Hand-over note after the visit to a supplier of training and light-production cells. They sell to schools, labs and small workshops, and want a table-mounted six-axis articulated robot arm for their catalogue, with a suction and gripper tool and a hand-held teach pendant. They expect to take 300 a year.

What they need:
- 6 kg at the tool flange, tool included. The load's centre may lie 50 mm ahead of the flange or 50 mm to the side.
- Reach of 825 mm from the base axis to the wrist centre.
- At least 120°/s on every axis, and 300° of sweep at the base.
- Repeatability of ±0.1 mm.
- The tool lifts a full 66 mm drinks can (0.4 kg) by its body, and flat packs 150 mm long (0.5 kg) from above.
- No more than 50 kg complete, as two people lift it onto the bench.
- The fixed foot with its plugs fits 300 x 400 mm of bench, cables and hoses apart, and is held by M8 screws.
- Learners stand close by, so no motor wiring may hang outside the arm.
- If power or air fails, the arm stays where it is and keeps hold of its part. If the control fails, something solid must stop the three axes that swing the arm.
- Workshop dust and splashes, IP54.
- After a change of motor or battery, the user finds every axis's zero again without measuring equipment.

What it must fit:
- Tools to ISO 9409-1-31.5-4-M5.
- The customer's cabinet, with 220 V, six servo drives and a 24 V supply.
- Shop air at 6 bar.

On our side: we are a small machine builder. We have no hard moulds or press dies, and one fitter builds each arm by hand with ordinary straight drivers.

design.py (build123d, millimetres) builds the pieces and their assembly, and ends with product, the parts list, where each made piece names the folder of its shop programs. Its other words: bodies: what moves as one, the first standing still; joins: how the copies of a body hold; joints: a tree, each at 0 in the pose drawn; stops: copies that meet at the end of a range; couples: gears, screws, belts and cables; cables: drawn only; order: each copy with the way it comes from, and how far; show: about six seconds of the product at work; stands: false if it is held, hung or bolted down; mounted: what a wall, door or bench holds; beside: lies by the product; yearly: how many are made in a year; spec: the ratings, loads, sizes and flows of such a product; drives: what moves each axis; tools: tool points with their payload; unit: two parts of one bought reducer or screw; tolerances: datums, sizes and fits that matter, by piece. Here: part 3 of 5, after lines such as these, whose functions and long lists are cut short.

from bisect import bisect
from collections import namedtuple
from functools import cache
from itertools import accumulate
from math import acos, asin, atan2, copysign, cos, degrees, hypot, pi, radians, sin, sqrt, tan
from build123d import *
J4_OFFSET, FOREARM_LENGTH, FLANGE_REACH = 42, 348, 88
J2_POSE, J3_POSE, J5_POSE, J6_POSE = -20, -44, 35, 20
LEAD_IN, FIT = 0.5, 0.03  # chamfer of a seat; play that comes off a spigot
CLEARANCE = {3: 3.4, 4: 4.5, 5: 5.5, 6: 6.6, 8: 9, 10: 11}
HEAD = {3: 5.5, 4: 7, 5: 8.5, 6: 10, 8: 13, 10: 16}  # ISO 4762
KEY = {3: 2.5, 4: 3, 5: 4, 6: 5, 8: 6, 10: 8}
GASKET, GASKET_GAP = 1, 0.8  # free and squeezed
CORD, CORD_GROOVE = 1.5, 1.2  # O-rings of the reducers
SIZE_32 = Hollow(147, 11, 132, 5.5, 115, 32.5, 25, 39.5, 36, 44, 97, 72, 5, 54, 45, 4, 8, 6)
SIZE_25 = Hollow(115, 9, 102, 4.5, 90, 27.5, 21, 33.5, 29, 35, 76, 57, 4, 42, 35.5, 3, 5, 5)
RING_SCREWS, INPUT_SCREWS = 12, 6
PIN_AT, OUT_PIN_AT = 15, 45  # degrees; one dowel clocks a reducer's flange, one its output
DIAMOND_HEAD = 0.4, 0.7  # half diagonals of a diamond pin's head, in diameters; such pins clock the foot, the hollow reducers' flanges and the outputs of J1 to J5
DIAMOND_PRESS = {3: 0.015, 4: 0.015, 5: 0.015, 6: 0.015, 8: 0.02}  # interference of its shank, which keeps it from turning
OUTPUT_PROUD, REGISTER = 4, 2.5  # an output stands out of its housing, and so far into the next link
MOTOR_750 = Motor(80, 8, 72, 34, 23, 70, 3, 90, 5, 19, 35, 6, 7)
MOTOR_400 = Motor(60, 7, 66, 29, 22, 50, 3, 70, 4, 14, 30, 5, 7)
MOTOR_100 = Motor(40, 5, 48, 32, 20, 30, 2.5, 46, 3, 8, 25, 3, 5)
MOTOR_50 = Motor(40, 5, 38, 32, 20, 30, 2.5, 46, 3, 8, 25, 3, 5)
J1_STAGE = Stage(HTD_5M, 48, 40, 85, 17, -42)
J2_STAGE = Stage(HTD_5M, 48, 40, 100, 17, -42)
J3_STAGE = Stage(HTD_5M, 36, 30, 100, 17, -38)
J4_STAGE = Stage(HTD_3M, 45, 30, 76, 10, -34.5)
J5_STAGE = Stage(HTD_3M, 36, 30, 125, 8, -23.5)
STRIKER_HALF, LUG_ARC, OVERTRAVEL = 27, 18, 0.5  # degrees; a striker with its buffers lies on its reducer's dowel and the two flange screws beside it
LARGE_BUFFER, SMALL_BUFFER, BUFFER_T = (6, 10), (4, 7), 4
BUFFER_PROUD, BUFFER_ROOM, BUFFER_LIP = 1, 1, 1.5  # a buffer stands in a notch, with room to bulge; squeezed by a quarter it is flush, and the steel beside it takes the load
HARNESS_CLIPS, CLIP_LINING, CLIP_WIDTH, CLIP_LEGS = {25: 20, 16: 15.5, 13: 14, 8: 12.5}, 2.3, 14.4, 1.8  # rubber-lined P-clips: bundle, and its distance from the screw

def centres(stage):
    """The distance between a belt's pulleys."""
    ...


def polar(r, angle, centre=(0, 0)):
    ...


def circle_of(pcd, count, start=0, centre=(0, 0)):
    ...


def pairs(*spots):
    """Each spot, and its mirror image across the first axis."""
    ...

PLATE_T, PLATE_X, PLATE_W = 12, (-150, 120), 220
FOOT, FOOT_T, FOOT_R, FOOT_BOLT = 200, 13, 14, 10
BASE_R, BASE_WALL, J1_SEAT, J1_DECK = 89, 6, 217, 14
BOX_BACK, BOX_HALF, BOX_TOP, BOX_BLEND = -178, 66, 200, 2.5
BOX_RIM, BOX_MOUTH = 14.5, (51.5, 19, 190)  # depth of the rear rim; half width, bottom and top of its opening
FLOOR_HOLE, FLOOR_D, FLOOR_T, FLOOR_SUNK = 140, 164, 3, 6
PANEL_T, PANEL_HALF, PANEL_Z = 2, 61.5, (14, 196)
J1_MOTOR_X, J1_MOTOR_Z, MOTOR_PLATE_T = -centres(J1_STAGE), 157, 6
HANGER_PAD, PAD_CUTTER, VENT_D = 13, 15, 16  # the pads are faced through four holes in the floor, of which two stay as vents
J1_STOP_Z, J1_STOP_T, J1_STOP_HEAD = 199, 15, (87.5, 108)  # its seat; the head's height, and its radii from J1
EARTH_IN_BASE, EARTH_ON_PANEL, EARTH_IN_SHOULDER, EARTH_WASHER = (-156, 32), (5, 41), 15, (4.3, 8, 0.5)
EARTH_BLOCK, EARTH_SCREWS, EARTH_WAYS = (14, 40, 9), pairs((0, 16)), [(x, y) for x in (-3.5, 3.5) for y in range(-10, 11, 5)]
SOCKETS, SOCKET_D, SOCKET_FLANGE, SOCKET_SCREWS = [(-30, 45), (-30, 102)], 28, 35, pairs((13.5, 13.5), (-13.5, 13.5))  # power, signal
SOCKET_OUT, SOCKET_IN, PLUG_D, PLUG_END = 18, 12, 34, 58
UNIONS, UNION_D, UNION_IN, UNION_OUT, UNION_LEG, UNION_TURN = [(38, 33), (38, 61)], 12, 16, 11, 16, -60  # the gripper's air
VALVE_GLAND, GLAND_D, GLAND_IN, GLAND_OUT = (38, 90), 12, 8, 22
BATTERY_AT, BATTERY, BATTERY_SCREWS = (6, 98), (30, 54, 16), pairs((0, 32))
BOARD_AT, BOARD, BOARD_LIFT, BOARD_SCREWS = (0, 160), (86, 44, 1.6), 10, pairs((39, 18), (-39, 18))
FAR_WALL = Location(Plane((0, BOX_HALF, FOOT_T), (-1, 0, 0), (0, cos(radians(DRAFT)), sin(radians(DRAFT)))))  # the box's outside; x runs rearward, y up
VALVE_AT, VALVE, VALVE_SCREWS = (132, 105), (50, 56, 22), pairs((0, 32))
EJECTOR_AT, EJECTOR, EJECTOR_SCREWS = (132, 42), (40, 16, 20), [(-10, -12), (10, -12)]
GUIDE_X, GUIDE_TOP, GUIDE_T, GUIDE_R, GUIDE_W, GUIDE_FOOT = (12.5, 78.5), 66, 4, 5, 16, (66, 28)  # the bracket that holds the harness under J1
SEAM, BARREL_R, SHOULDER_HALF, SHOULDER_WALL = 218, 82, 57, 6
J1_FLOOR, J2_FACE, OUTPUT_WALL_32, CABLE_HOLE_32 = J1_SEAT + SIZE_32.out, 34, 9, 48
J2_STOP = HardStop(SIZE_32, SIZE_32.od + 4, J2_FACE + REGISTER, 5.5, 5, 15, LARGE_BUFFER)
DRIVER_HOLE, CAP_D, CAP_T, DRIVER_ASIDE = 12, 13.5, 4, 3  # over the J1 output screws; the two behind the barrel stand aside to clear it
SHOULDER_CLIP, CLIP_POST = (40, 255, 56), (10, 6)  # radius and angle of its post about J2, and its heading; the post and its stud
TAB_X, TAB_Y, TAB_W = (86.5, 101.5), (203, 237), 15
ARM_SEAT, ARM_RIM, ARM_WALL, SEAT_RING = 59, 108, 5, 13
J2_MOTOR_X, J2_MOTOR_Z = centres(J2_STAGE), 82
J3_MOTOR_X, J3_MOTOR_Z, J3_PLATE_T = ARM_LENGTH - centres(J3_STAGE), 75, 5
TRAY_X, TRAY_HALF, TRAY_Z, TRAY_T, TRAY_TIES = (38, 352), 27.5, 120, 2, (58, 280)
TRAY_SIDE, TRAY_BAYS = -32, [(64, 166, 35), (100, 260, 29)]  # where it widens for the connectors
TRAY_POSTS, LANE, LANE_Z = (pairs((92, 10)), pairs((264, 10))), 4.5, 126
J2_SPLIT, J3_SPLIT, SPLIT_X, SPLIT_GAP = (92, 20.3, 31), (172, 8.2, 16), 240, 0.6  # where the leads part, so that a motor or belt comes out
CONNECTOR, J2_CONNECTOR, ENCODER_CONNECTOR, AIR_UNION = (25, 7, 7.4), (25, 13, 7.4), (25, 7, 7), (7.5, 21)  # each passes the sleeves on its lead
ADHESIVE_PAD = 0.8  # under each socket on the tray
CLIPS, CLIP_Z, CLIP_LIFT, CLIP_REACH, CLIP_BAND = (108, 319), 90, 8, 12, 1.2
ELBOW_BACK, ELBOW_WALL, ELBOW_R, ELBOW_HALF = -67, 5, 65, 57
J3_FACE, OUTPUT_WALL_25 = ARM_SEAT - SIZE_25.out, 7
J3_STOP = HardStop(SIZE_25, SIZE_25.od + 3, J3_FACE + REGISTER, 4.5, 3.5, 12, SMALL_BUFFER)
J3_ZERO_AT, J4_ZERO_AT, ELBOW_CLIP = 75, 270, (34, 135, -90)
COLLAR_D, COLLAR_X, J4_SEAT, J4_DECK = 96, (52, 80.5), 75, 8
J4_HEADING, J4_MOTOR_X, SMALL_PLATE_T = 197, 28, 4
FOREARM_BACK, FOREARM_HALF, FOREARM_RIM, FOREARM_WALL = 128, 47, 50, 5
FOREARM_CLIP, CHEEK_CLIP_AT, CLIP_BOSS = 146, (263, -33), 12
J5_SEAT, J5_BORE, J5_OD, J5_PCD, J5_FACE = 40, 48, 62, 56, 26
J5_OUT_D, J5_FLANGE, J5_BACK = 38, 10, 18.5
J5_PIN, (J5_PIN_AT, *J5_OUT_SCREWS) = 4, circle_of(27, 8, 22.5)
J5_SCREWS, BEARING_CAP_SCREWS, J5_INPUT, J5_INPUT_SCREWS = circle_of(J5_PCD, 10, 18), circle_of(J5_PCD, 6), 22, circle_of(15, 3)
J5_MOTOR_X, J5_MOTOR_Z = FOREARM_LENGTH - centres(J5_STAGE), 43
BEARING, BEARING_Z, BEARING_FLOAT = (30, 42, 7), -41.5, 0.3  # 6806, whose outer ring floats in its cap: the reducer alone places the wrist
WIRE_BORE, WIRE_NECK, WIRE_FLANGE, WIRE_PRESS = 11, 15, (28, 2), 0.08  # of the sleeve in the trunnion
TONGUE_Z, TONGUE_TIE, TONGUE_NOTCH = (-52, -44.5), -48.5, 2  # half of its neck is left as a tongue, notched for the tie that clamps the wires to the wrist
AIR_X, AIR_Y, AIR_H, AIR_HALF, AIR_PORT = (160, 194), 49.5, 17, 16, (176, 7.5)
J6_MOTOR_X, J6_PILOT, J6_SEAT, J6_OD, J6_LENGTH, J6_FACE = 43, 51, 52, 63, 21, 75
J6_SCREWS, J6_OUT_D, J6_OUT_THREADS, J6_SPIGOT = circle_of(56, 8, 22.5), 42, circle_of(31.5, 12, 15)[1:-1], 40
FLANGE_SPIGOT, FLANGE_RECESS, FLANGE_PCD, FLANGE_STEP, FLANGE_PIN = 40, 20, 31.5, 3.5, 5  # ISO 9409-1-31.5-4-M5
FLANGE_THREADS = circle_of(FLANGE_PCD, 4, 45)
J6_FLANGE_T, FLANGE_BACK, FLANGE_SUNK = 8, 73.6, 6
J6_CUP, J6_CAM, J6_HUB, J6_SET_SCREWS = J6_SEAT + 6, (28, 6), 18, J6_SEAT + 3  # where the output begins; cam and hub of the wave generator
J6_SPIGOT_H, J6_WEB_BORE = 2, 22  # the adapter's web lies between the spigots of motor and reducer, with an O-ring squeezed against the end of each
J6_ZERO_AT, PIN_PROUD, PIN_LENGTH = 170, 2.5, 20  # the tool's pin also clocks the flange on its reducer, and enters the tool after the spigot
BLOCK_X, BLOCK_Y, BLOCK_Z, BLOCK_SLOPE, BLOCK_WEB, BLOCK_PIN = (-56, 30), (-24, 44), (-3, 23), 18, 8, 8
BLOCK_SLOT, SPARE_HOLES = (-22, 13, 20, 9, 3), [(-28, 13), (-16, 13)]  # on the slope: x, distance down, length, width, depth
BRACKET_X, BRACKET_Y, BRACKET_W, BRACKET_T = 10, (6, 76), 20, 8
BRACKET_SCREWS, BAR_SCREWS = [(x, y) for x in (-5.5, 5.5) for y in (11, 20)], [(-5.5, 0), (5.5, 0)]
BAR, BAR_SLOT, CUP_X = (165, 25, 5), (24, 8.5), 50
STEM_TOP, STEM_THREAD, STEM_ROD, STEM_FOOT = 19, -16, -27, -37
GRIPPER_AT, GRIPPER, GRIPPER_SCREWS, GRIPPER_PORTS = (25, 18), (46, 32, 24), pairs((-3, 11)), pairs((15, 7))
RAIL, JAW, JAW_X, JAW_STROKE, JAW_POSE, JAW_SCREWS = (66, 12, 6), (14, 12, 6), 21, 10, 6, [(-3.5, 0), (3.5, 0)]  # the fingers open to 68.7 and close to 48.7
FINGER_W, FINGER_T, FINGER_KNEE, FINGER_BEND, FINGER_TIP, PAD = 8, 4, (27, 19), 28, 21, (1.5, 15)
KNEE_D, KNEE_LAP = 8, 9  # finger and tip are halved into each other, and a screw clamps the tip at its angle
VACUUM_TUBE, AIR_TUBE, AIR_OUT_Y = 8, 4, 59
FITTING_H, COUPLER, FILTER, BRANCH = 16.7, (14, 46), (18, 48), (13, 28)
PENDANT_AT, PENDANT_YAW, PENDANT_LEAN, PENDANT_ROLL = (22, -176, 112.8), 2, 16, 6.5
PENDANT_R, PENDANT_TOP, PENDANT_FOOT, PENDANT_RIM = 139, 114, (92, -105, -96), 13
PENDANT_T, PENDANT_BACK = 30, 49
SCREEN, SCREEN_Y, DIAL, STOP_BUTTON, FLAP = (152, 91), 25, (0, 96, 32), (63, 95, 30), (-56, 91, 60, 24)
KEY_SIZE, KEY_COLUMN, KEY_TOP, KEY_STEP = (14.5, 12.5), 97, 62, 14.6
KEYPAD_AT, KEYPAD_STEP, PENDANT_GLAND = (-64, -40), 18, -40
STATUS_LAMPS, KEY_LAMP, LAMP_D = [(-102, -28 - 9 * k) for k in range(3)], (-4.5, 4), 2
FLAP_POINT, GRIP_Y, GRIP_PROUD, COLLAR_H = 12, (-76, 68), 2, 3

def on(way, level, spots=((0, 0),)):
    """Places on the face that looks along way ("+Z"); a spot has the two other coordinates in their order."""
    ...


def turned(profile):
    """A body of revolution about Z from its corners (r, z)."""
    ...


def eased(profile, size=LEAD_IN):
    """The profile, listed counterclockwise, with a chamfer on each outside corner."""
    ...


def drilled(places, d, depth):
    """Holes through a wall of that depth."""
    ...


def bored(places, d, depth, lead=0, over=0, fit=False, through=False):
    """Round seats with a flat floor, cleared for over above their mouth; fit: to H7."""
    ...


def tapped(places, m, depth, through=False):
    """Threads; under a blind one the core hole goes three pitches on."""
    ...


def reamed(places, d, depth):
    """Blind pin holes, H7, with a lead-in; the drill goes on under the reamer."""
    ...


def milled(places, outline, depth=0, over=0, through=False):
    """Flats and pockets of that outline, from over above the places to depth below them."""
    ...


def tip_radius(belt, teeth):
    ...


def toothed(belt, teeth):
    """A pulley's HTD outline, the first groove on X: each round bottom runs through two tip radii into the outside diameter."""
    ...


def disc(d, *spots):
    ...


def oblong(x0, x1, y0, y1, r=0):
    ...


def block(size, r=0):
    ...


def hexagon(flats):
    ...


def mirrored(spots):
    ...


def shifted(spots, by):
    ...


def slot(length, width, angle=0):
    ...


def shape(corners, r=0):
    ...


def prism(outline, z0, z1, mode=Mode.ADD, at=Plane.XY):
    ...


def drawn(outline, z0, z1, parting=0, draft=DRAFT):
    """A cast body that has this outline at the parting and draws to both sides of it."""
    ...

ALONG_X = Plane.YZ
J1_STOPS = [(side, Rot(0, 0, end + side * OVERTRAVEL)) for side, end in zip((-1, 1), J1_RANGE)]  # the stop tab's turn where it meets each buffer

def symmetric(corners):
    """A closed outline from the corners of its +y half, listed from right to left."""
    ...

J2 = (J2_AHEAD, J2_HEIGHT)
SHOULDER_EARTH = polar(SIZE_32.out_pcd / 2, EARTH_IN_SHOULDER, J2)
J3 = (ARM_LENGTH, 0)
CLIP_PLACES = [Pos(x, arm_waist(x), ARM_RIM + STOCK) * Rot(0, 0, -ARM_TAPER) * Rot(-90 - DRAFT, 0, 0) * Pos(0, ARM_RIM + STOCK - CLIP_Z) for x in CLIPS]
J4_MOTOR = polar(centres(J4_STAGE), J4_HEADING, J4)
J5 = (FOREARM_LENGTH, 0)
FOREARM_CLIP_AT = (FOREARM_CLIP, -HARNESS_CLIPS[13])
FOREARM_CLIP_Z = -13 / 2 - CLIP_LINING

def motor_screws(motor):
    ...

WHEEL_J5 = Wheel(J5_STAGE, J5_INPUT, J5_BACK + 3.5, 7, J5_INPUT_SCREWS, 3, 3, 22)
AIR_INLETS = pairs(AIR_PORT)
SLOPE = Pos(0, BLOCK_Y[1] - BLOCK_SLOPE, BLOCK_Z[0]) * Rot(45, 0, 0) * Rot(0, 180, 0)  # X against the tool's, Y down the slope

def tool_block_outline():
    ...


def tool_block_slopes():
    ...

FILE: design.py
def make_tool_block():
    top, bottom = BLOCK_Z
    x, down, length, width, depth = BLOCK_SLOT
    with BuildPart() as part:
        prism(tool_block_outline(), top, bottom)
        tool_block_slopes()
        bored(on("-Z", top), FLANGE_SPIGOT, -top, 0.3, fit=True)
        bored(on("+Z", bottom, FLANGE_THREADS), HEAD[5] + 1, bottom - BLOCK_WEB)
        drilled(on("+Z", BLOCK_WEB, FLANGE_THREADS), CLEARANCE[5], BLOCK_WEB)
        reamed(on("-Z", 0, [(FLANGE_PCD / 2, 0)]), FLANGE_PIN, BLOCK_PIN)
        tapped(on("+Z", bottom, shifted(GRIPPER_SCREWS, GRIPPER_AT)), 4, 8)
        tapped([SLOPE * Pos(x - BRACKET_X, y) for x, y in BRACKET_SCREWS], 4, 8)
        milled([SLOPE * Pos(-x, down)], slot(length - width + 4, width), depth)
        tapped([SLOPE * Pos(-x, y, -depth) for x, y in SPARE_HOLES], 4, 6)
    return part.part


def make_bar_bracket():
    with BuildPart() as part:
        prism(oblong(-BRACKET_W / 2, BRACKET_W / 2, *BRACKET_Y), 0, BRACKET_T)
        drilled(on("+Z", BRACKET_T, BRACKET_SCREWS), CLEARANCE[4], BRACKET_T)
        tapped(on("+Y", BRACKET_Y[1], shifted(BAR_SCREWS, (0, BRACKET_T / 2))), 4, 9)
    return part.part


def make_cup_bar():
    with BuildPart() as part:
        with BuildSketch():
            add(block(BAR, 1))
            with Locations((CUP_X, 0), (-CUP_X, 0)):
                SlotCenterToCenter(*BAR_SLOT, mode=Mode.SUBTRACT)
        extrude(amount=BAR[2])
        drilled(on("+Z", BAR[2], BAR_SCREWS), CLEARANCE[4], BAR[2])
    return part.part


FINGER_END = Pos(*FINGER_KNEE) * Rot(0, 0, FINGER_BEND) * Pos(0, FINGER_TIP)


def make_finger():
    """x runs outward from the jaw's middle, y away from its face."""
    x, y = FINGER_KNEE
    with BuildPart() as part:
        with BuildSketch():
            add(oblong(-JAW[0] / 2, x + FINGER_T / 2, 0, FINGER_T + 1))
            add(oblong(x - FINGER_T / 2, x + FINGER_T / 2, 0, y))
            add(disc(KNEE_D, FINGER_KNEE))
        extrude(amount=FINGER_W)
        milled(on("+Z", FINGER_W, [FINGER_KNEE]), disc(KNEE_LAP), FINGER_W / 2)
        tapped(on("+Z", FINGER_W / 2, [FINGER_KNEE]), 3, FINGER_W / 2, through=True)
        drilled(on("-Y", 0, shifted(JAW_SCREWS, (0, FINGER_W / 2))), CLEARANCE[3], FINGER_T + 1)
    return part.part


def make_finger_tip():
    """Its end lies at the origin, its knee toward -y."""
    knee = [(0, -FINGER_TIP)]
    with BuildPart() as part:
        with BuildSketch():
            add(oblong(-FINGER_T / 2, FINGER_T / 2, -FINGER_TIP, 0))
            add(disc(KNEE_D, *knee))
        extrude(amount=FINGER_W)
        milled(on("-Z", 0, knee), disc(KNEE_LAP), FINGER_W / 2)
        drilled(on("-Z", FINGER_W / 2, knee), CLEARANCE[3], FINGER_W / 2)
    return part.part


# ======== Standard parts
BUTTON = {3: (5.7, 1.65), 4: (7.6, 2.2), 5: (9.5, 2.75)}  # ISO 7380
WASHER = {3: (3.2, 7, 0.5), 4: (4.3, 9, 0.8), 5: (5.3, 10, 1), 10: (10.5, 20, 2)}  # ISO 7089
NUT = {3: (5.5, 2.4), 4: (7, 3.2), 5: (8, 4.7), 8: (13, 4), 12: (18, 6)}  # ISO 4032 and 4035


def screw(m, length, head, top):
    with BuildPart() as part:
        add(turned([(0, -length), (0.38 * m, -length), (m / 2, 0.12 * m - length), *head, (0, top)]))
        prism(hexagon(KEY[m] if top > 0.6 * m else 0.6 * m), top - 0.5 * m, top, Mode.SUBTRACT)
    return part.part


def make_cap_screw(m, length):
    return screw(m, length, [(m / 2, 0), (HEAD[m] / 2, 0), (HEAD[m] / 2, 0.9 * m), (HEAD[m] / 2 - 0.1 * m, m)], m)


def make_button_screw(m, length):
    d, high = BUTTON[m]
    return screw(m, length, [(m / 2, 0), (d / 2, 0), (d / 2, 0.15 * high), (0.4 * d, 0.7 * high), (0.27 * d, high)], high)


def make_countersunk_screw(m, length):
    return screw(m, length, [(m / 2, -0.62 * m), (1.12 * m, 0)], 0)


def make_set_screw(m, length):
    return screw(m, length, [(m / 2, 0)], 0)


def make_dowel(d, length):
    return turned(eased([(0, 0), (d / 2, 0), (d / 2, length), (0, length)], d / 10))


def make_diamond_pin(d, length, head):
    """Its head is relieved along X, toward the pilot or dowel that centres the joint, and bears on two lands."""
    x, y = (d * share for share in DIAMOND_HEAD)
    with BuildPart() as part:
        add(make_dowel(d + DIAMOND_PRESS[d], length))
        with BuildSketch(Plane.XY.offset(length)):
            Circle(d)
            add(disc(d - FIT) & shape([(x, 0), (0, y), (-x, 0), (0, -y)]), mode=Mode.SUBTRACT)
        extrude(amount=-head, mode=Mode.SUBTRACT)
    return part.part


def make_tube(bore, outside, length):
    with BuildPart() as part:
        prism(disc(outside), 0, length)
        prism(disc(bore), 0, length, Mode.SUBTRACT)
    return part.part


def make_washer(m):
    return make_tube(*WASHER[m])


def make_nut(m, pitch=None):
    with BuildPart() as part:
        prism(hexagon(NUT[m][0]), 0, NUT[m][1])
        prism(disc(m), 0, NUT[m][1], Mode.SUBTRACT)
    return part.part


def make_standoff(m, length, stud=0):
    """Tapped at both ends, or with a stud under z = 0."""
    with BuildPart() as part:
        prism(hexagon(NUT[m][0]), 0, length)
        drilled(on("+Z", length), m, min(length - (2 if stud else 0), 3 * m))
        if stud:
            prism(disc(m), -stud, 0)
        else:
            drilled(on("-Z", 0), m, 3 * m)
    return part.part


def make_o_ring(bore):
    with BuildPart() as part:
        Torus((bore + CORD) / 2, CORD / 2)
    return part.part


def make_bearing_ring(outer):
    bore, outside, wide = BEARING
    low, high = (bore / 2 + 2.2, outside / 2) if outer else (bore / 2, bore / 2 + 2)
    return turned(eased([(low, 0), (high, 0), (high, wide), (low, wide)], 0.3))


# ======== Servo motors: the face is z = 0, the shaft points to +z, the sockets lie on -y
def motor_section(motor, inset=0):
    half, corner = motor.frame / 2, motor.pcd / sqrt(8) - HEAD[motor.screw] / 2 - 1
    with BuildSketch() as sketch:
        add(block((motor.frame - 2 * inset,) * 2))
        with GridLocations(2 * half, 2 * half, 2, 2):
            RectangleRounded(2 * (half - corner), 2 * (half - corner), 2, mode=Mode.SUBTRACT)
    return sketch.sketch


def socket_of(motor, encoder):
    """Across, out and the two ends along the motor of its power or encoder plug."""
    front = motor.stator + motor.brake + motor.encoder - 17 if encoder else motor.flange + 7
    return (motor.socket + 1) / 2 * (1 if encoder else -1), -(motor.frame + motor.socket) / 2, -front, -front - 13


def plug_on(motor, encoder):
    x, y, front, back = socket_of(motor, encoder)
    prism(Pos(x, y + 1.5) * block((motor.socket + 0.6, motor.socket + 3), 0.8), back, front)


def make_stator(motor):
    with BuildPart() as part:
        prism(block((motor.frame,) * 2, 5.5), -motor.flange, 0)
        prism(disc(motor.spigot - FIT), 0, motor.spigot_h)
        prism(motor_section(motor), -motor.stator, -motor.flange)
        plug_on(motor, False)
        drilled(on("+Z", 0, motor_screws(motor)), CLEARANCE[motor.screw], motor.flange)
        drilled(on("+Z", motor.spigot_h), motor.shaft + 0.1, motor.spigot_h + motor.stator)
        prism(disc(motor.frame / 2 + 1), 6 - motor.stator, -motor.flange - 4, Mode.SUBTRACT)
    return part.part


def make_brake(motor):
    with BuildPart() as part:
        prism(motor_section(motor), -motor.stator - motor.brake, -motor.stator)
        chamfer(part.faces().sort_by(Axis.Z)[-1].edges(), 0.4)
        drilled(on("+Z", -motor.stator), motor.shaft + 0.1, motor.brake)
    return part.part


def make_encoder(motor):
    front = -motor.stator - motor.brake
    with BuildPart() as part:
        prism(motor_section(motor, motor.frame / 40), front - motor.encoder, front)
        plug_on(motor, True)
        drilled(on("+Z", front), motor.shaft + 0.1, 9)
    return part.part


def key_top(motor):
    return motor.shaft / 2 + 0.4 * motor.key


def make_rotor(motor):
    back, low, high = -motor.stator - motor.brake - 8, 6.1 - motor.stator, -motor.flange - 4.1
    shaft, magnets = motor.shaft / 2 - 0.005, motor.frame / 4
    with BuildPart() as part:
        add(turned(eased([(0, back), (shaft, back), (shaft, low), (magnets, low), (magnets, high), (shaft, high), (shaft, motor.shaft_l), (0, motor.shaft_l)], 0.3)))
        prism(oblong(0, key_top(motor), -motor.key / 2, motor.key / 2), motor.spigot_h + 2, motor.shaft_l - 1)
    return part.part


def keyed_bore(motor, z0, z1):
    prism(disc(motor.shaft), z0, z1, Mode.SUBTRACT)
    prism(oblong(0, key_top(motor) + 0.2, -motor.key / 2 - 0.01, motor.key / 2 + 0.01), z0, z1, Mode.SUBTRACT)


def pinion_sizes(stage):
    """Half the toothed width, the radius of the hub, and the height of its set screw."""
    half, tip = stage.belt.width / 2 + 1, stage.pinion * stage.belt.pitch / (2 * pi)
    return half, round(0.65 * tip + 1), half + stage.belt.rim + stage.belt.hub_l / 2


def make_motor_pulley(stage, motor):
    belt, (half, hub, screw_z) = stage.belt, pinion_sizes(stage)
    rim, face = round(tip_radius(belt, stage.pinion) + belt.pitch * 0.65), half + belt.rim
    with BuildPart() as part:
        prism(toothed(belt, stage.pinion), -half, half)
        for side in (1, -1):
            prism(disc(2 * rim), *sorted((side * half, side * face)))
        prism(disc(2 * hub), face, face + belt.hub_l)
        keyed_bore(motor, -face, face + belt.hub_l)
        drilled(on("+X", hub, [(0, screw_z)]), belt.set_screw, hub - key_top(motor))
    return part.part


# ======== Belts: the reducer's pulley at the origin, the motor's on +x
def belt_runs(stage):
    """Both pitch radii, the slant of the free runs, and their length."""
    r1, r2 = (n * stage.belt.pitch / (2 * pi) for n in (stage.wheel, stage.pinion))
    slant = asin((r1 - r2) / centres(stage))
    return r1, r2, slant, centres(stage) * cos(slant)


def belt_point(stage, s, out):
    """The point s along the pitch line, clockwise from the top of the large pulley, and so far outside it."""
    (r1, r2, slant, run), span = belt_runs(stage), centres(stage)
    wrap, s = r2 * (pi - 2 * slant), s % (stage.teeth * stage.belt.pitch)
    if s < run:
        return (r1 + out) * sin(slant) + s * cos(slant), (r1 + out) * cos(slant) - s * sin(slant)
    if s < run + wrap:
        return polar(r2 + out, degrees(pi / 2 - slant - (s - run) / r2), (span, 0))
    if s < 2 * run + wrap:
        return span + (r2 + out) * sin(slant) - (s - run - wrap) * cos(slant), -(r2 + out) * cos(slant) - (s - run - wrap) * sin(slant)
    return polar(r1 + out, degrees(slant - pi / 2 - (s - 2 * run - wrap) / r1))


def mesh(stage):
    """The turns that bring a groove of each pulley under a tooth of the belt."""
    (r1, r2, slant, run), pitch = belt_runs(stage), stage.belt.pitch
    return degrees(pi / 2 - slant + pitch / 2 / r1), degrees(pi / 2 - slant - (pitch / 2 - run) % pitch / r2)


def make_belt(stage):
    belt, (r1, r2, slant, run) = stage.belt, belt_runs(stage)
    land, wrap, drop = 0.03 - belt.land, r2 * (pi - 2 * slant), belt.tooth - belt.tooth_r - belt.root_r
    half, share = sqrt((belt.tooth_r + belt.root_r) ** 2 - drop**2), belt.tooth_r / (belt.tooth_r + belt.root_r)
    root = [(half, 0), (half - belt.root_r * sqrt(0.5), belt.root_r * (1 - sqrt(0.5))), (half * share, belt.root_r + drop * (1 - share))]
    tooth = [*((-along, down) for along, down in root), (0, belt.tooth), *root[::-1], (belt.pitch - half, 0)]  # root radius, crown, root radius, land
    back = [belt_point(stage, s, belt.back) for s in (0, run, run + wrap / 2, run + wrap, 2 * run + wrap, 2 * run + wrap + r1 * (pi / 2 + slant))]
    with BuildPart() as part:
        with BuildSketch():
            with BuildLine():
                Line(back[0], back[1])
                ThreePointArc(*back[1:4])
                Line(back[3], back[4])
                ThreePointArc(back[4], back[5], back[0])
            make_face()
            edges = []
            for k in range(stage.teeth):
                points = [belt_point(stage, (k + 0.5) * belt.pitch + along, land - down) for along, down in tooth]
                edges += [*(Edge.make_three_point_arc(*points[i:i + 3]) for i in (0, 2, 4)), Edge.make_line(*points[6:])]
            add(Face(Wire(edges)), mode=Mode.SUBTRACT)
        extrude(amount=belt.width / 2, both=True)
    return part.part


# ======== Strain wave reducers: the flange seats on z = 0, that of J6 on z = J6_SEAT, the output looks to +z
def make_hollow_housing(unit):
    top, body, room = unit.out - OUTPUT_PROUD, (unit.body - FIT) / 2, unit.shaft / 2 + 0.1
    with BuildPart() as part:
        add(turned(eased([(room, -unit.depth), (body, -unit.depth), (body, 0), (unit.od / 2, 0), (unit.od / 2, unit.flange), (body, unit.flange), (body, top),
                          (unit.out_d / 2 + 0.1, top), (unit.out_d / 2 + 0.1, 2), (room, 2)])))
        drilled(on("+Z", unit.flange, circle_of(unit.pcd, RING_SCREWS)), unit.hole, unit.flange)
        drilled(on("+Z", unit.flange, [polar(unit.pcd / 2, PIN_AT)]), unit.pin, unit.flange)
    return part.part


def make_hollow_output(unit):
    outside, room = (unit.out_d - FIT) / 2, unit.shaft / 2 + 0.1
    with BuildPart() as part:
        add(turned(eased([(room, 2.1), (outside, 2.1), (outside, unit.out), (room, unit.out)])))
        drilled(on("+Z", unit.out, circle_of(unit.out_pcd, RING_SCREWS)), unit.screw, 2 * unit.screw)
        drilled(on("+Z", unit.out, [polar(unit.out_pcd / 2, OUT_PIN_AT)]), unit.out_pin, unit.out_pin + 2)
    return part.part


def make_hollow_input(unit):
    neck, end = -unit.depth - 0.1, (unit.in_d - 0.01) / 2
    with BuildPart() as part:
        add(turned(eased([(unit.bore / 2, -unit.end), (end, -unit.end), (end, neck), (unit.shaft / 2, neck), (unit.shaft / 2, unit.out - 1.5), (unit.bore / 2, unit.out - 1.5)], 0.3)))
        drilled(on("-Z", -unit.end, circle_of(unit.in_pcd, INPUT_SCREWS)), unit.in_screw, 5.5)
    return part.part


J5_OUT = J5_SEAT - J5_FACE


def make_j5_housing():
    nose, room, top = (J5_BORE - FIT) / 2, J5_INPUT / 2 + 0.1, J5_OUT - OUTPUT_PROUD
    with BuildPart() as part:
        add(turned(eased([(room, -J5_BACK), (22, -J5_BACK), (22, -J5_FLANGE), (J5_OD / 2, -J5_FLANGE), (J5_OD / 2, 0), (nose, 0), (nose, top), (J5_OUT_D / 2 + 0.1, top), (J5_OUT_D / 2 + 0.1, 0), (room, 0)])))
        drilled(on("+Z", 0, J5_SCREWS), CLEARANCE[3], J5_FLANGE)
    return part.part


def make_j5_output():
    with BuildPart() as part:
        add(turned(eased([(0, 0.1), ((J5_OUT_D - FIT) / 2, 0.1), ((J5_OUT_D - FIT) / 2, J5_OUT), (0, J5_OUT)])))
        drilled(on("+Z", J5_OUT, mirrored(J5_OUT_SCREWS)), 4, 8)
        drilled(on("+Z", J5_OUT, mirrored([J5_PIN_AT])), J5_PIN, J5_PIN + 2)
    return part.part


def make_j5_input():
    with BuildPart() as part:
        add(turned(eased([(0, -WHEEL_J5.end), (J5_INPUT / 2 - 0.005, -WHEEL_J5.end), (J5_INPUT / 2 - 0.005, 0), (0, 0)], 0.3)))
        drilled(on("-Z", -WHEEL_J5.end, J5_INPUT_SCREWS), 3, 7)
    return part.part


def make_j6_housing():
    spigot, front, room = (J6_SPIGOT - FIT) / 2, J6_SEAT + J6_LENGTH, J6_CAM[0] / 2 + 1
    with BuildPart() as part:
        add(turned(eased([(room, J6_SEAT - J6_SPIGOT_H), (spigot, J6_SEAT - J6_SPIGOT_H), (spigot, J6_SEAT), (J6_OD / 2, J6_SEAT), (J6_OD / 2, front), (J6_OUT_D / 2 + 0.1, front), (J6_OUT_D / 2 + 0.1, J6_CUP), (room, J6_CUP)], 0.3)))
        for x, y in J6_SCREWS:
            prism(Pos(x, y) * Rot(0, 0, degrees(atan2(y, x))) * Pos(3, 0) * slot(6, 6.5), J6_SEAT + J6_FLANGE_T, front, Mode.SUBTRACT)
        drilled(on("-Z", J6_SEAT, J6_SCREWS), CLEARANCE[3], J6_FLANGE_T)
    return part.part


def make_j6_output():
    outside, roof = (J6_OUT_D - FIT) / 2, J6_MOTOR_X + MOTOR_50.shaft_l + 1
    hub, cam, step = J6_HUB / 2 + 1, J6_CAM[0] / 2 + 0.1, J6_CUP + J6_CAM[1] + 1.5
    with BuildPart() as part:
        add(turned(eased([(0, roof), (hub, roof), (hub, step), (cam, step), (cam, J6_CUP + 0.1), (outside, J6_CUP + 0.1), (outside, J6_FACE), (0, J6_FACE)], 0.3)))
        drilled(on("+Z", J6_FACE, J6_OUT_THREADS), 3, 7)
        drilled(on("+Z", J6_FACE, [(FLANGE_PCD / 2, 0)]), FLANGE_PIN, J6_FACE - FLANGE_REACH - PIN_PROUD + PIN_LENGTH)
    return part.part


J6_SET_HOLES = on("+X", J6_HUB / 2, [(0, J6_SET_SCREWS)]) + on("+Y", J6_HUB / 2, [(0, J6_SET_SCREWS)])


def make_j6_wave_generator():
    """Two set screws fix it along the shaft, one on the key and one beside it."""
    with BuildPart() as part:
        prism(disc(J6_HUB), J6_SEAT - 1, J6_MOTOR_X + MOTOR_50.shaft_l)
        prism(disc(J6_CAM[0]), J6_CUP + 0.5, J6_CUP + 0.5 + J6_CAM[1])
        keyed_bore(MOTOR_50, J6_SEAT - 1, J6_FACE)
        drilled(J6_SET_HOLES, 3, J6_HUB / 2)
    return part.part


# ======== Connectors, battery, valves and harness fittings
def make_socket():
    """On the panel's face, z = 0; a keyed insert in a threaded shell."""
    with BuildPart() as part:
        prism(disc(SOCKET_D), -SOCKET_IN, SOCKET_OUT)
        prism(block((SOCKET_FLANGE,) * 2, 3.5), 0, 3)
        drilled(on("+Z", SOCKET_OUT), SOCKET_D - 5, 10)
        prism(oblong(SOCKET_D / 2 - 4, SOCKET_D / 2 - 2, -1, 1), SOCKET_OUT - 10, SOCKET_OUT)
        drilled(on("+Z", 3, SOCKET_SCREWS), CLEARANCE[3], 3)
    return part.part


def make_plug():
    """Knurled nut, tapered shell, and a cable clamp with a screw on each side."""
    nut, shell, neck, clamp = PLUG_D / 2, SOCKET_D / 2, 10.5, PLUG_END - 6
    with BuildPart() as part:
        add(turned([(0, SOCKET_OUT), (shell, SOCKET_OUT), (shell, 8), (nut - 1, 8), (nut, 9), (nut, 21), (nut - 2, 22), (nut - 2, 29), (neck + 0.5, clamp - 3), (neck - 1, clamp - 2), (neck - 1, clamp),
                    (neck, clamp), (neck, PLUG_END - 1), (neck - 1, PLUG_END), (0, PLUG_END)]))
        prism(disc(1.8, *circle_of(PLUG_D + 0.6, 28)), 10, 20, Mode.SUBTRACT)
        prism(block((6, 28), 1), clamp, PLUG_END)
        prism(disc(4.6, *((y, clamp + 3) for y in (11.5, -11.5))), -5, 0, at=ALONG_X)
    return part.part


def make_union():
    """A bulkhead elbow: its stem passes the panel, its leg points to +y."""
    with BuildPart() as part:
        prism(disc(UNION_D), -UNION_IN, UNION_OUT + UNION_D / 2)
        prism(hexagon(14), 0, 4)
        prism(disc(UNION_D - 2, (0, UNION_OUT)), -UNION_LEG, 0, at=Plane.XZ)
        drilled(on("-Z", -UNION_IN), AIR_TUBE + 0.2, UNION_IN + UNION_OUT + 1)
        drilled(on("+Y", UNION_LEG, [(0, UNION_OUT)]), AIR_TUBE + 0.2, UNION_LEG - 1)
    return part.part


def make_gland():
    with BuildPart() as part:
        add(turned([(2.1, -GLAND_IN), (GLAND_D / 2, -GLAND_IN), (GLAND_D / 2, 5.5), (8.35, 5.5), (8.35, 16), (6, GLAND_OUT), (2.1, GLAND_OUT)]))
        prism(hexagon(15) - disc(GLAND_D - 1), 0, 3.5)
    return part.part


def make_earth_block():
    with BuildPart() as part:
        prism(block(EARTH_BLOCK, 1), 0, EARTH_BLOCK[2])
        drilled(on("-Z", 0, EARTH_SCREWS), 4, 7)
        drilled(on("+Z", EARTH_BLOCK[2], EARTH_WAYS), 2.8, 6)
    return part.part


def footed(size, screws):
    """A block with a lug for each screw."""
    with BuildPart() as part:
        prism(block(size, 3), 0, size[2])
        chamfer(part.faces().sort_by(Axis.Z)[-1].edges(), 1)
        for x, y in screws:
            along = abs(x) > size[0] / 2
            prism(Pos(x - copysign(3, x) * along, y - copysign(3, y) * (not along)) * slot(6, 7.5, 0 if along else 90), 0, 3)
        drilled(on("+Z", 3, screws), CLEARANCE[3], 3)
    return part.part


def make_battery():
    return footed(BATTERY, BATTERY_SCREWS)


def make_valves():
    return footed(VALVE, VALVE_SCREWS)


def make_ejector():
    return footed(EJECTOR, EJECTOR_SCREWS)


def make_sealing_cap():
    return turned(eased([(0, -CAP_T), (CAP_D / 2, -CAP_T), (CAP_D / 2, 0), (0, 0)], 0.8))


def make_vent_plug():
    """In the box's floor, z = 0; its membrane lets the closed arm breathe as it warms and cools."""
    hole = VENT_D / 2
    return turned([(0, -1), (hole - 2, -1), (hole - 2, -2), (hole + 2, -2), (hole + 2, 0), (hole, 0), (hole, BASE_WALL), (hole + 0.8, BASE_WALL), (hole - 0.5, BASE_WALL + 3), (hole - 2, BASE_WALL + 3), (hole - 2, 0), (0, 0)])


TERMINAL = (8, 1.6, 4.2, 7, 14)  # palm's width and thickness; tube's diameter, start and end


def make_ring_terminal():
    wide, thick, tube, start, end = TERMINAL
    with BuildPart() as part:
        prism(disc(wide), 0, thick)
        prism(shape([(0, -wide / 2), (wide / 2, -wide / 2), (start, -tube / 2), (start, tube / 2), (wide / 2, wide / 2), (0, wide / 2)]), 0, thick)
        prism(disc(tube, (0, tube / 2)), start, end, at=ALONG_X)
        drilled(on("+X", end, [(0, tube / 2)]), 2.6, end - start - 1)
        drilled(on("+Z", thick), 4.3, thick)
    return part.part


def make_harness_connector(size, plug):
    """The socket lies toward -x, on its adhesive pad; the plug's nose enters it."""
    (length, wide, high), nose = size, 6
    with BuildPart() as part:
        prism(oblong(0, length / 2, -wide / 2, wide / 2, 0.5) if plug else oblong(-length / 2, 0, -wide / 2, wide / 2, 0.5), 0, high)
        prism(oblong(-nose, 0, 1 - wide / 2, wide / 2 - 1), 1, high - 1, Mode.ADD if plug else Mode.SUBTRACT)
        if not plug:
            prism(oblong(0.5 - length / 2, -0.5, 0.5 - wide / 2, wide / 2 - 0.5), -ADHESIVE_PAD, 0)
    return part.part


def make_air_union():
    return make_tube(AIR_TUBE + 0.2, *AIR_UNION)


def make_tray_tie():
    with BuildPart() as part:
        with BuildSketch(ALONG_X):
            add(oblong(-TRAY_HALF - 1.2, TRAY_HALF + 1.2, -1.2, LANE_Z - TRAY_Z + 3.8, 1.5))
            add(oblong(-TRAY_HALF, TRAY_HALF, 0, LANE_Z - TRAY_Z + 2.6), mode=Mode.SUBTRACT)
            add(oblong(TRAY_HALF + 1, TRAY_HALF + 5, -1.2, 4, 1))
        extrude(amount=1.8, both=True)
    return part.part


def make_bundle_tie():
    """Pulled tight round the harness and the leg of its guide."""
    with BuildPart() as part:
        with BuildSketch(mode=Mode.PRIVATE) as held:
            Circle(GUIDE_X[0] - 0.3)
            add(oblong(0, GUIDE_X[0] + GUIDE_T, -GUIDE_W / 2, GUIDE_W / 2))
            add(shape([(0, 0.3 - GUIDE_X[0]), (GUIDE_X[0] + GUIDE_T, -GUIDE_W / 2), (GUIDE_X[0] + GUIDE_T, GUIDE_W / 2), (0, GUIDE_X[0] - 0.3)]))
        with BuildSketch():
            offset(held.sketch, 1.2)
            add(oblong(GUIDE_X[0] + GUIDE_T + 1, GUIDE_X[0] + GUIDE_T + 5.5, -3, 3, 1))
            add(held.sketch, mode=Mode.SUBTRACT)
        extrude(amount=2.4, both=True)
    return part.part


def make_wrist_tie():
    """Pulled tight round the tongue of the trunnion's sleeve and the J6 wires in its trough."""
    r = WIRE_NECK / 2
    edge = sqrt(r**2 - TONGUE_NOTCH**2)
    with BuildPart() as part:
        with BuildSketch(mode=Mode.PRIVATE) as held:
            Circle(r)
            add(oblong(-r, TONGUE_NOTCH, -r, r), mode=Mode.SUBTRACT)
            add(shape(symmetric([(TONGUE_NOTCH, edge), (TONGUE_NOTCH - 1, edge / 2)])))
        with BuildSketch():
            offset(held.sketch, 1.2)
            add(oblong(r + 0.8, r + 5, -2.5, 2.5, 1))
            add(held.sketch, mode=Mode.SUBTRACT)
        extrude(amount=1.8, both=True)
    return part.part


def make_harness_clip(d):
    """A P-clip with its screw at the origin and its loop toward -y."""
    reach, loop = HARNESS_CLIPS[d], d / 2 + CLIP_LINING
    with BuildPart() as part:
        prism(disc(2 * loop, (-reach, loop)), -CLIP_WIDTH / 2, CLIP_WIDTH / 2, at=ALONG_X)
        prism(oblong(-6, 6, -reach, 6, 3), 0, CLIP_LEGS)
        prism(disc(d, (-reach, loop)), -CLIP_WIDTH / 2, CLIP_WIDTH / 2, Mode.SUBTRACT, ALONG_X)
        drilled(on("+Z", CLIP_LEGS), 5.3, CLIP_LEGS)
    return part.part


def make_tube_clip():
    """A P-clip with its screw at the origin and its loop toward -y."""
    loop, thick = VACUUM_TUBE / 2 + CLIP_BAND, 2 * CLIP_BAND
    with BuildPart() as part:
        with BuildSketch(ALONG_X):
            add(disc(2 * loop, (-CLIP_REACH, loop)))
            add(oblong(-CLIP_REACH, 5, 0, thick))
            add(disc(VACUUM_TUBE + 0.1, (-CLIP_REACH, loop)), mode=Mode.SUBTRACT)
        extrude(amount=5, both=True)
        drilled(on("+Z", thick), 4.4, thick)
    return part.part


def make_fitting():
    """Push-in, M5 to 4 mm tube."""
    with BuildPart() as part:
        add(turned([(1.25, -4), (2, -4), (2.5, -3.5), (2.5, 0), (4.9, 0), (4.9, 13.9), (4.3, 14.5), (3, 14.5), (3, 15.6), (4, 15.6), (4, FITTING_H), (2.1, FITTING_H), (2.1, 1.7), (1.25, 1.7)]))
        prism(hexagon(10) - disc(6), 0, 4)
    return part.part


def make_inline(size):
    """A coupler in the vacuum tube, with a release collar at each end."""
    r, end, bore = size[0] / 2, size[1] / 2, VACUUM_TUBE / 2 + 0.1
    half = [(r - 0.8, end - 14), (r, end - 14), (r, end - 6), (bore + 1.2, end - 4), (bore + 1.2, end - 1.5), (bore + 2.5, end - 1.5), (bore + 2.5, end), (bore, end)]
    return turned([(r, -z) for r, z in half[::-1]] + half)


def make_filter():
    """A bowl between two end nuts, each with a release collar."""
    r, end, bore = FILTER[0] / 2, FILTER[1] / 2, VACUUM_TUBE / 2 + 0.1
    half = [(r - 0.8, end - 14), (r - 1.6, end - 14), (r - 1.6, end - 12), (r, end - 12), (r, end - 6), (bore + 1.2, end - 4), (bore + 1.2, end - 1.5), (bore + 2.5, end - 1.5), (bore + 2.5, end), (bore, end)]
    return turned([(r, -z) for r, z in half[::-1]] + half)


def make_branch():
    """A Y from the 8 mm tube at z = 0 to two of 4 mm."""
    d, length = BRANCH
    outlets = pairs((0, 5))
    with BuildPart() as part:
        prism(disc(d), 0, length / 2)
        prism(disc(d + 2), 0, 1.5)
        prism(slot(10, 9.5, 90), length / 2 - 3, length - 3)
        prism(disc(8, *outlets), length - 3, length)
        prism(disc(6, (0, length / 2)), 0, d / 2 + 4, at=ALONG_X)  # a boss to hang it by
        drilled(on("-Z", 0), VACUUM_TUBE + 0.2, length / 2 - 4)
        drilled(on("+Z", length, outlets), AIR_TUBE + 0.2, length / 2 - 2)
    return part.part


def make_tube_tie():
    """Pulled tight round four tubes."""
    with BuildPart() as part:
        with BuildSketch():
            add(block((10.2, 10.2), 3))
            add(oblong(4.5, 9, -2.5, 2.5, 1))
            add(block((8.2, 8.2), 2), mode=Mode.SUBTRACT)
        extrude(amount=1.8, both=True)
    return part.part


# ======== Suction stems and gripper
def make_stem():
    """A sprung cup holder; z = 0 is the bar's upper face."""
    coils = [corner for z in range(STEM_ROD + 1, STEM_THREAD - 1, 2) for corner in ((2.8, z), (3.6, z + 0.6), (2.8, z + 1.2))]
    with BuildPart() as part:
        add(turned([(1.1, STEM_FOOT), (4, STEM_FOOT), (4, STEM_ROD), (2.8, STEM_ROD), *coils, (2.8, STEM_THREAD), (4, STEM_THREAD), (4, STEM_TOP), (1.1, STEM_TOP)]))
        prism(hexagon(9) - disc(6), STEM_FOOT, STEM_FOOT + 6)
        drilled(on("+Z", STEM_TOP) + on("-Z", STEM_FOOT), 5, 6)
    return part.part


def make_cup_fitting():
    with BuildPart() as part:
        add(turned([(1.1, -7), (2.25, -7), (2.25, -6.6), (2.9, -5), (2.25, -5), (2.25, -1), (2.5, -1), (2.5, 4), (2, 4.5), (1.1, 4.5)]))
        prism(hexagon(8) - disc(4), -3, 0)
    return part.part


def make_cup():
    return turned([(2.25, -3), (2.25, -5), (2.9, -5), (2.25, -6.6), (2.25, -9.8), (6.6, -9.8), (10, -12), (10, -11.5), (7.7, -8.4), (4.25, -6.2), (4.25, -3)])


JAW_Z = GRIPPER[2] + RAIL[2]

def make_gripper():
    with BuildPart() as part:
        prism(block(GRIPPER, 2), 0, GRIPPER[2])
        prism(block(RAIL, 1), GRIPPER[2] - 3, JAW_Z)
        for side in (1, -1):
            way = sorted((side * (JAW_X - JAW_STROKE - 5), side * (JAW_X + 5)))
            prism(oblong(*way, -2.05, 2.05), GRIPPER[2], JAW_Z, Mode.SUBTRACT)
            prism(oblong(*way, -4.05, 4.05), GRIPPER[2], GRIPPER[2] + 3.05, Mode.SUBTRACT)
        drilled(on("-Z", 0, GRIPPER_SCREWS), CLEARANCE[4], GRIPPER[2])
        drilled(on("-Z", 0, GRIPPER_PORTS), 5, 6)
    return part.part


def make_jaw():
    with BuildPart() as part:
        prism(block(JAW, 0.5), 0.05, JAW[2])
        prism(block((10, 4)), 3 - RAIL[2], 0.05)
        prism(block((10, 8)), 0.05 - RAIL[2], 3 - RAIL[2])
        drilled(on("+Z", JAW[2], JAW_SCREWS), 3, JAW[2] + 0.5)
    return part.part


def make_finger_cap():
    wall, length = PAD
    with BuildPart() as part:
        with BuildSketch(Plane.XZ):
            add(oblong(-FINGER_T / 2 - wall, FINGER_T / 2 + wall, -wall, FINGER_W + wall, 1.4))
        extrude(amount=length + wall)
        prism(oblong(0.1 - FINGER_T / 2, FINGER_T / 2 - 0.1, -length - wall, -wall), 0.1, FINGER_W - 0.1, Mode.SUBTRACT)
    return part.part


# ======== Teach pendant
def pendant_outline(inset=0):
    x, corner, middle = PENDANT_FOOT
    with BuildSketch() as sketch:
        Circle(PENDANT_R - inset)
        add(oblong(-PENDANT_R, PENDANT_R, PENDANT_TOP - inset, PENDANT_R), mode=Mode.SUBTRACT)
        sweep_r = (x**2 + (middle - corner) ** 2) / (2 * (middle - corner))
        add(disc(2 * (sweep_r + inset), (0, middle - sweep_r)), mode=Mode.SUBTRACT)
        fillet([v for v in sketch.vertices() if abs(v.Y) > 50], 22 - inset)
    return sketch.sketch


PENDANT_FACE = -1.5
GLAND = Rot(0, 0, PENDANT_GLAND) * on("+X", PENDANT_R - 6, [(0, -PENDANT_T / 2)])[0]


def make_pendant_case():
    with BuildPart() as part:
        prism(pendant_outline(), -PENDANT_T, 0)
        fillet(part.faces().sort_by(Axis.Z)[0].edges(), 14)
        fillet(part.faces().sort_by(Axis.Z)[-1].edges(), 6)
        add(drawn(oblong(-75, 75, -60, 75, 20), -PENDANT_T - PENDANT_BACK, -PENDANT_T, -PENDANT_T, 25))
        with BuildSketch(mode=Mode.PRIVATE) as face:
            add(pendant_outline(PENDANT_RIM))
            add(oblong(-PENDANT_R, PENDANT_R, DIAL[1] - 19, PENDANT_R), mode=Mode.SUBTRACT)
        prism(face.sketch, PENDANT_FACE, 0, Mode.SUBTRACT)
        prism(Pos(0, SCREEN_Y) * block(SCREEN), PENDANT_FACE - 3, 0, Mode.SUBTRACT)
        prism(disc(LAMP_D, *STATUS_LAMPS), PENDANT_FACE - 0.5, 0, Mode.SUBTRACT)
        end, edge = FLAP[2] / 2, FLAP[3] / 2
        with BuildSketch(mode=Mode.PRIVATE) as flap:  # a flap over the data ports, in a recess whose pointed end takes a fingertip
            add(shape([(end, 0), *symmetric([(end - FLAP_POINT, edge), (8 - end, edge), (-end, edge / 3)])], 3))
            add(shape(symmetric([(end - FLAP_POINT, edge - 1), (8.5 - end, edge - 1), (1 - end, edge / 3 - 0.5)]), 2), mode=Mode.SUBTRACT)
        prism(Pos(*FLAP[:2]) * flap.sketch, -2, 0, Mode.SUBTRACT)
        for x, y, d in (DIAL, STOP_BUTTON):
            prism(disc(d + 5, (x, y)), -6, COLLAR_H)
            prism(disc(d + 1, (x, y)), PENDANT_FACE, COLLAR_H, Mode.SUBTRACT)
        with BuildPart() as grips:
            with BuildSketch(Plane.XY.offset(6 - PENDANT_T)):
                Circle(PENDANT_R + GRIP_PROUD)
                Circle(PENDANT_R - PENDANT_RIM + 1, mode=Mode.SUBTRACT)
            extrude(amount=PENDANT_T - 6 + GRIP_PROUD)
            fillet(grips.edges().group_by(Axis.Z)[-1].sort_by(SortBy.RADIUS)[-1], 7)
            prism(oblong(-2 * PENDANT_R, 2 * PENDANT_R, *GRIP_Y), -PENDANT_T, GRIP_PROUD, Mode.INTERSECT)
        add(GLAND * turned([(0, -8), (9.5, -8), (9.5, 12), (8, 13), (7, 26), (0, 26)]))
    return part.part


def make_screen():
    with BuildPart() as part:
        prism(block(SCREEN), -3, -0.5)
    return part.part


def make_key():
    with BuildPart() as part:
        prism(block(KEY_SIZE, 1.5), 0, 1.2)
        prism(disc(LAMP_D, KEY_LAMP), 0.8, 1.2, Mode.SUBTRACT)
    return part.part


def make_dial():
    with BuildPart() as part:
        add(turned([(0, 0), (DIAL[2] / 2, 0), (DIAL[2] / 2, 6), (DIAL[2] / 2 - 4, 10), (6, 10), (5, 9), (0, 9)]))
        for k in range(12):
            prism(Rot(0, 0, 30 * k) * oblong(8, DIAL[2] / 2, -0.6, 0.6), 5, 10, Mode.SUBTRACT)
    return part.part


def make_stop_button():
    r = STOP_BUTTON[2] / 2
    return turned([(0, 0), (r - 4, 0), (r - 4, 9), (r, 10), (r, 19), (r - 2, 21.5), (r - 7, 22.5), (0, 22.5)])


# ======== Frames of the links, reducers and motors
FLIP = Rot(180, 0, 0)
BASE = Pos(0, 0, PLATE_T)
SHOULDER = BASE * Location(Plane.XZ)
ARM = SHOULDER * Pos(*J2) * Rot(0, 0, 90 + J2_POSE)
ELBOW = ARM * Pos(*J3) * Rot(0, 0, J3_POSE - 90)
FOREARM = ELBOW * Pos(0, J4_OFFSET)
WRIST = FOREARM * Pos(*J5) * Rot(0, 0, -J5_POSE)
ROLL, NOSE = FOREARM * Location(ALONG_X), WRIST * Location(ALONG_X)
FLANGE = NOSE * Rot(0, 0, -J6_POSE)
TOOL = FLANGE * Pos(0, 0, FLANGE_REACH)

U1, U2, U3 = BASE * Pos(0, 0, J1_SEAT), ARM * Pos(0, 0, ARM_SEAT) * FLIP, ARM * Pos(*J3, ARM_SEAT) * FLIP
U4, U5 = ROLL * Pos(0, 0, J4_SEAT), FOREARM * Pos(*J5, J5_SEAT) * FLIP
P1, P2, P3 = BASE * Pos(J1_MOTOR_X, 0, J1_MOTOR_Z), ARM * Pos(J2_MOTOR_X, 0, J2_MOTOR_Z), ARM * Pos(J3_MOTOR_X, 0, J3_MOTOR_Z)
P4, P5 = ELBOW * Location(ALONG_X) * Pos(*J4_MOTOR, J4_MOTOR_X), FOREARM * Pos(J5_MOTOR_X, 0, J5_MOTOR_Z)
Drive = namedtuple("Drive", "motor plate stator rotor pinion belt input")


def belt_drive(unit, plate, motor, turn, stage, hub_first=False):
    """Places a motor, turned on its plate, and both pulleys in mesh with their belt."""
    x, y, face = (unit.inverse() * plate).position
    heading, (wheel, pinion) = degrees(atan2(y, x)), mesh(stage)
    belt = unit * Pos(0, 0, stage.middle) * Rot(0, 0, heading)
    rotor = belt * Pos(centres(stage), 0, face - stage.middle) * Rot(0, 0, pinion) * Rot(180 * (face > stage.middle), 0, 0)
    return Drive(motor, plate, plate * Rot(0, 0, turn), rotor, rotor * Pos(0, 0, abs(face - stage.middle)) * Rot(180 * hub_first, 0, 0), belt, unit * Rot(0, 0, heading + wheel))


D1, D2 = belt_drive(U1, P1, MOTOR_750, 90, J1_STAGE), belt_drive(U2, P2, MOTOR_750, 180, J2_STAGE)
D3, D4 = belt_drive(U3, P3, MOTOR_400, 180, J3_STAGE, True), belt_drive(U4, P4, MOTOR_100, 90, J4_STAGE)
D5, M6 = belt_drive(U5, P5, MOTOR_100, -90, J5_STAGE, True), NOSE * Pos(0, 0, J6_MOTOR_X)
D6 = Drive(MOTOR_50, M6, M6, M6, None, None, NOSE)

PANEL = BASE * Pos(BOX_BACK - GASKET_GAP - PANEL_T) * Location(ALONG_X)  # z = 0 is its outer face, z points inward
FLOOR = BASE * Pos(0, 0, FLOOR_SUNK)
BOARD_PLACE, BATTERY_PLACE, GUIDE = PANEL * Pos(*BOARD_AT, PANEL_T + BOARD_LIFT), PANEL * Pos(*BATTERY_AT, PANEL_T), BASE * Pos(0, 0, FOOT_T)
VALVES, EJECTOR_PLACE = BASE * FAR_WALL * Pos(*VALVE_AT), BASE * FAR_WALL * Pos(*EJECTOR_AT)
SOCKET_PLACES, GLAND_PLACE = [PANEL * Pos(*spot) * Rot(0, 180, 0) for spot in SOCKETS], PANEL * Pos(*VALVE_GLAND) * Rot(0, 180, 0)
UNION_PLACES = [PANEL * Pos(*spot) * Rot(0, 0, UNION_TURN) * Rot(0, 180, 0) for spot in UNIONS]
EARTH_SEATS = [BASE * Pos(*EARTH_IN_BASE, BOX_MOUTH[1]) * Rot(0, 0, -90), SHOULDER * Pos(*SHOULDER_EARTH, J2_FACE - OUTPUT_WALL_32) * Rot(0, 0, EARTH_IN_SHOULDER + 180) * FLIP,
               *(PANEL * Pos(*spot, PANEL_T) for spot in shifted(EARTH_SCREWS, EARTH_ON_PANEL))]
EARTHS, EARTH_BAR = [seat * Pos(0, 0, EARTH_WASHER[2]) for seat in EARTH_SEATS[:2]], PANEL * Pos(*EARTH_ON_PANEL, PANEL_T + EARTH_WASHER[2])
ON_THE_TRAY = ["J6 power", "J6 encoder", "J5 power", "J5 encoder", "close", "open", "J4 power", "J4 encoder", "J3 power", "J3 encoder", "J2 power", "J2 encoder"]
SPLIT_WIDTHS = {line: AIR_UNION[0] if line in ("close", "open") else CONNECTOR[1] for line in ON_THE_TRAY[:8]}
SPLITS = {**{line: (SPLIT_X, TRAY_SIDE + edge + k * SPLIT_GAP - SPLIT_WIDTHS[line] / 2) for k, (line, edge) in enumerate(zip(SPLIT_WIDTHS, accumulate(SPLIT_WIDTHS.values())))},
          **{f"{joint} {kind}": (x, y) for joint, (x, *lanes) in (("J3", J3_SPLIT), ("J2", J2_SPLIT)) for kind, y in zip(("power", "encoder"), lanes)}}
SPLIT_PLACES = {line: ARM * Pos(*spot, TRAY_Z + TRAY_T + ADHESIVE_PAD) for line, spot in SPLITS.items()}
POWER_SPLITS, ENCODER_SPLITS = [SPLIT_PLACES[f"J{k} power"] for k in range(3, 7)], [SPLIT_PLACES[f"J{k} encoder"] for k in range(2, 7)]
CLIP_POSTS = [SHOULDER * Pos(*polar(*SHOULDER_CLIP[:2], J2), J2_FACE - OUTPUT_WALL_32) * Rot(0, 0, SHOULDER_CLIP[2]) * FLIP,
              ELBOW * Pos(*polar(*ELBOW_CLIP[:2]), J3_FACE - OUTPUT_WALL_25) * Rot(0, 0, ELBOW_CLIP[2]) * FLIP]
CLAMPS = {25: CLIP_POSTS[0] * Pos(0, 0, CLIP_POST[0]), 16: CLIP_POSTS[1] * Pos(0, 0, CLIP_POST[0]),
          13: FOREARM * Pos(*FOREARM_CLIP_AT, FOREARM_CLIP_Z) * Rot(0, 0, 180), 8: FOREARM * Pos(*CHEEK_CLIP_AT, -FOREARM_RIM) * FLIP}
TAB_PLACE, STRIKERS = SHOULDER * Pos(0, 0, -TAB_W / 2), (U2 * Pos(0, 0, SIZE_32.flange), U3 * Pos(0, 0, SIZE_25.flange))
COVER_PLACES = [SHOULDER * Pos(*J2, -SHOULDER_HALF) * FLIP, ELBOW * Pos(0, 0, -ELBOW_HALF) * FLIP]
ARM_TOP, SIDES = ARM * Pos(0, 0, ARM_RIM), [FOREARM * Rot(turn, 0, 0) * Pos(0, 0, FOREARM_RIM) for turn in (0, 180)]
SEALED, SQUEEZED = Pos(0, 0, GASKET_GAP), Pos(0, 0, (GASKET_GAP - GASKET) / 2)
CLIP_SEATS = [ARM * place * Pos(0, 0, CLIP_LIFT) for place in CLIP_PLACES]
BEARING_CAP, AIR_BLOCK = FOREARM * Pos(*J5, -J5_SEAT), FOREARM * Pos(0, AIR_Y) * Rot(-90, 0, 0)
BRACKET = TOOL * Pos(BRACKET_X) * SLOPE
BAR_PLACE = BRACKET * on("+Y", BRACKET_Y[1], [(0, BRACKET_T / 2)])[0]
STEMS = [BAR_PLACE * Pos(x) * FLIP for x in (CUP_X, -CUP_X)]
GRIPPER_PLACE = TOOL * Pos(*GRIPPER_AT, BLOCK_Z[1])
JAWS = [GRIPPER_PLACE * Rot(0, 0, turn) * Pos(JAW_X - JAW_POSE, 0, JAW_Z) for turn in (0, 180)]
FINGERS = [jaw * Pos(0, FINGER_W / 2, JAW[2]) * Rot(90, 0, 0) for jaw in JAWS]


def at(frame, way, level, spots=((0, 0),)):
    return [frame * place for place in on(way, level, spots)]


def buffer_spot(start, size, top):
    return start + BUFFER_LIP + (size[0] + BUFFER_ROOM) / 2, top - size[1] / 2


def striker_ends(frame, stop):
    spot = buffer_spot(stop.unit.body / 2 + 0.5, stop.buffer, stop.thick)
    return [at(frame * Rot(0, 0, PIN_AT + side * STRIKER_HALF), way, -side * BUFFER_T, [spot])[0] for side, way in ((-1, "-Y"), (1, "+Y"))]


J1_BUFFERS = [at(BASE * turn, way, side * (TAB_W / 2 + BUFFER_T), [buffer_spot(J1_STOP_HEAD[0], LARGE_BUFFER, J1_STOP_Z + J1_STOP_T)])[0] for (side, turn), way in zip(J1_STOPS, ("+Y", "-Y"))]
LARGE_BUFFERS, SMALL_BUFFERS = J1_BUFFERS + striker_ends(STRIKERS[0], J2_STOP), striker_ends(STRIKERS[1], J3_STOP)
FOREARM_FITTINGS = at(AIR_BLOCK, "-Z", 0, AIR_INLETS), at(AIR_BLOCK, "+X", AIR_X[1], [(y, AIR_OUT_Y - AIR_Y) for _, y in AIR_INLETS])
STEM_FITTINGS, GRIPPER_FITTINGS = [stem * Pos(0, 0, STEM_TOP) for stem in STEMS], at(GRIPPER_PLACE, "-Z", 0, GRIPPER_PORTS)
COUPLER_PLACE = ARM * Pos(148, 76, 103) * Rot(0, 90, 0)
FILTER_PLACE = ARM * Location(Plane((417, -44, 143), (1, 0, 0), (0, -1, -0.55)))
BRANCH_PLACE = ELBOW * Location(Plane((35, 94, 46), (-0.45, 0.9, 0), (0.9, 0.45, -0.6)))
TUBE_TIES = [FOREARM * Location(Plane((x, y, z), (0, 0, 1), way)) for x, y, z, way in ((300, 128, 26, (0.8, -0.58, 0.15)), (364, 47, 44, (0.75, -0.65, 0)), (420, 8, 46, (0.85, -0.5, 0)))]

PENDANT = Pos(*PENDANT_AT) * Rot(0, 0, PENDANT_YAW) * Rot(90 - PENDANT_LEAN, 0, 0) * Rot(0, 0, PENDANT_ROLL)
KEY_COLUMNS = [[(side * KEY_COLUMN, KEY_TOP - k * KEY_STEP) for k in range(6)] for side in (-1, 1)]
KEYPAD = [(KEYPAD_AT[0] + i * KEYPAD_STEP, KEYPAD_AT[1] - j * KEY_STEP) for j in range(3) for i in range(9)]
FUNCTION_KEYS, JOG_KEYS = KEY_COLUMNS[0][:3] + KEY_COLUMNS[1] + KEYPAD[4:9], KEYPAD[:4] + KEYPAD[9:]
MODE_KEYS = KEY_COLUMNS[0][3:] + [(KEYPAD_AT[0] - KEYPAD_STEP, KEYPAD[-1][1])]

# ======== Screws, nuts, washers and pins: standard, sizes, body and places
Fastener = namedtuple("Fastener", "standard sizes body places")
CAP, DOME, SUNK, GRUB, PIN, SHIM, HEX, THIN = "ISO4762", "ISO7380", "ISO10642", "ISO4026", "ISO2338", "ISO7089", "ISO4032", "ISO4035"
DIAMOND = "diamond dowel pin"
MAKERS = {CAP: make_cap_screw, DOME: make_button_screw, SUNK: make_countersunk_screw, GRUB: make_set_screw, PIN: make_dowel, DIAMOND: make_diamond_pin, SHIM: make_washer, HEX: make_nut, THIN: make_nut}


def flange_ring(frame, unit, lift=0):
    return at(frame, "+Z", unit.flange + lift, circle_of(unit.pcd, RING_SCREWS))


def output_ring(frame, unit, wall):
    return at(frame, "+Z", unit.out + wall, circle_of(unit.out_pcd, RING_SCREWS))


def flange_pin(frame, unit, depth):
    return at(frame * Rot(0, 0, PIN_AT), "+Z", -depth, [(unit.pcd / 2, 0)])
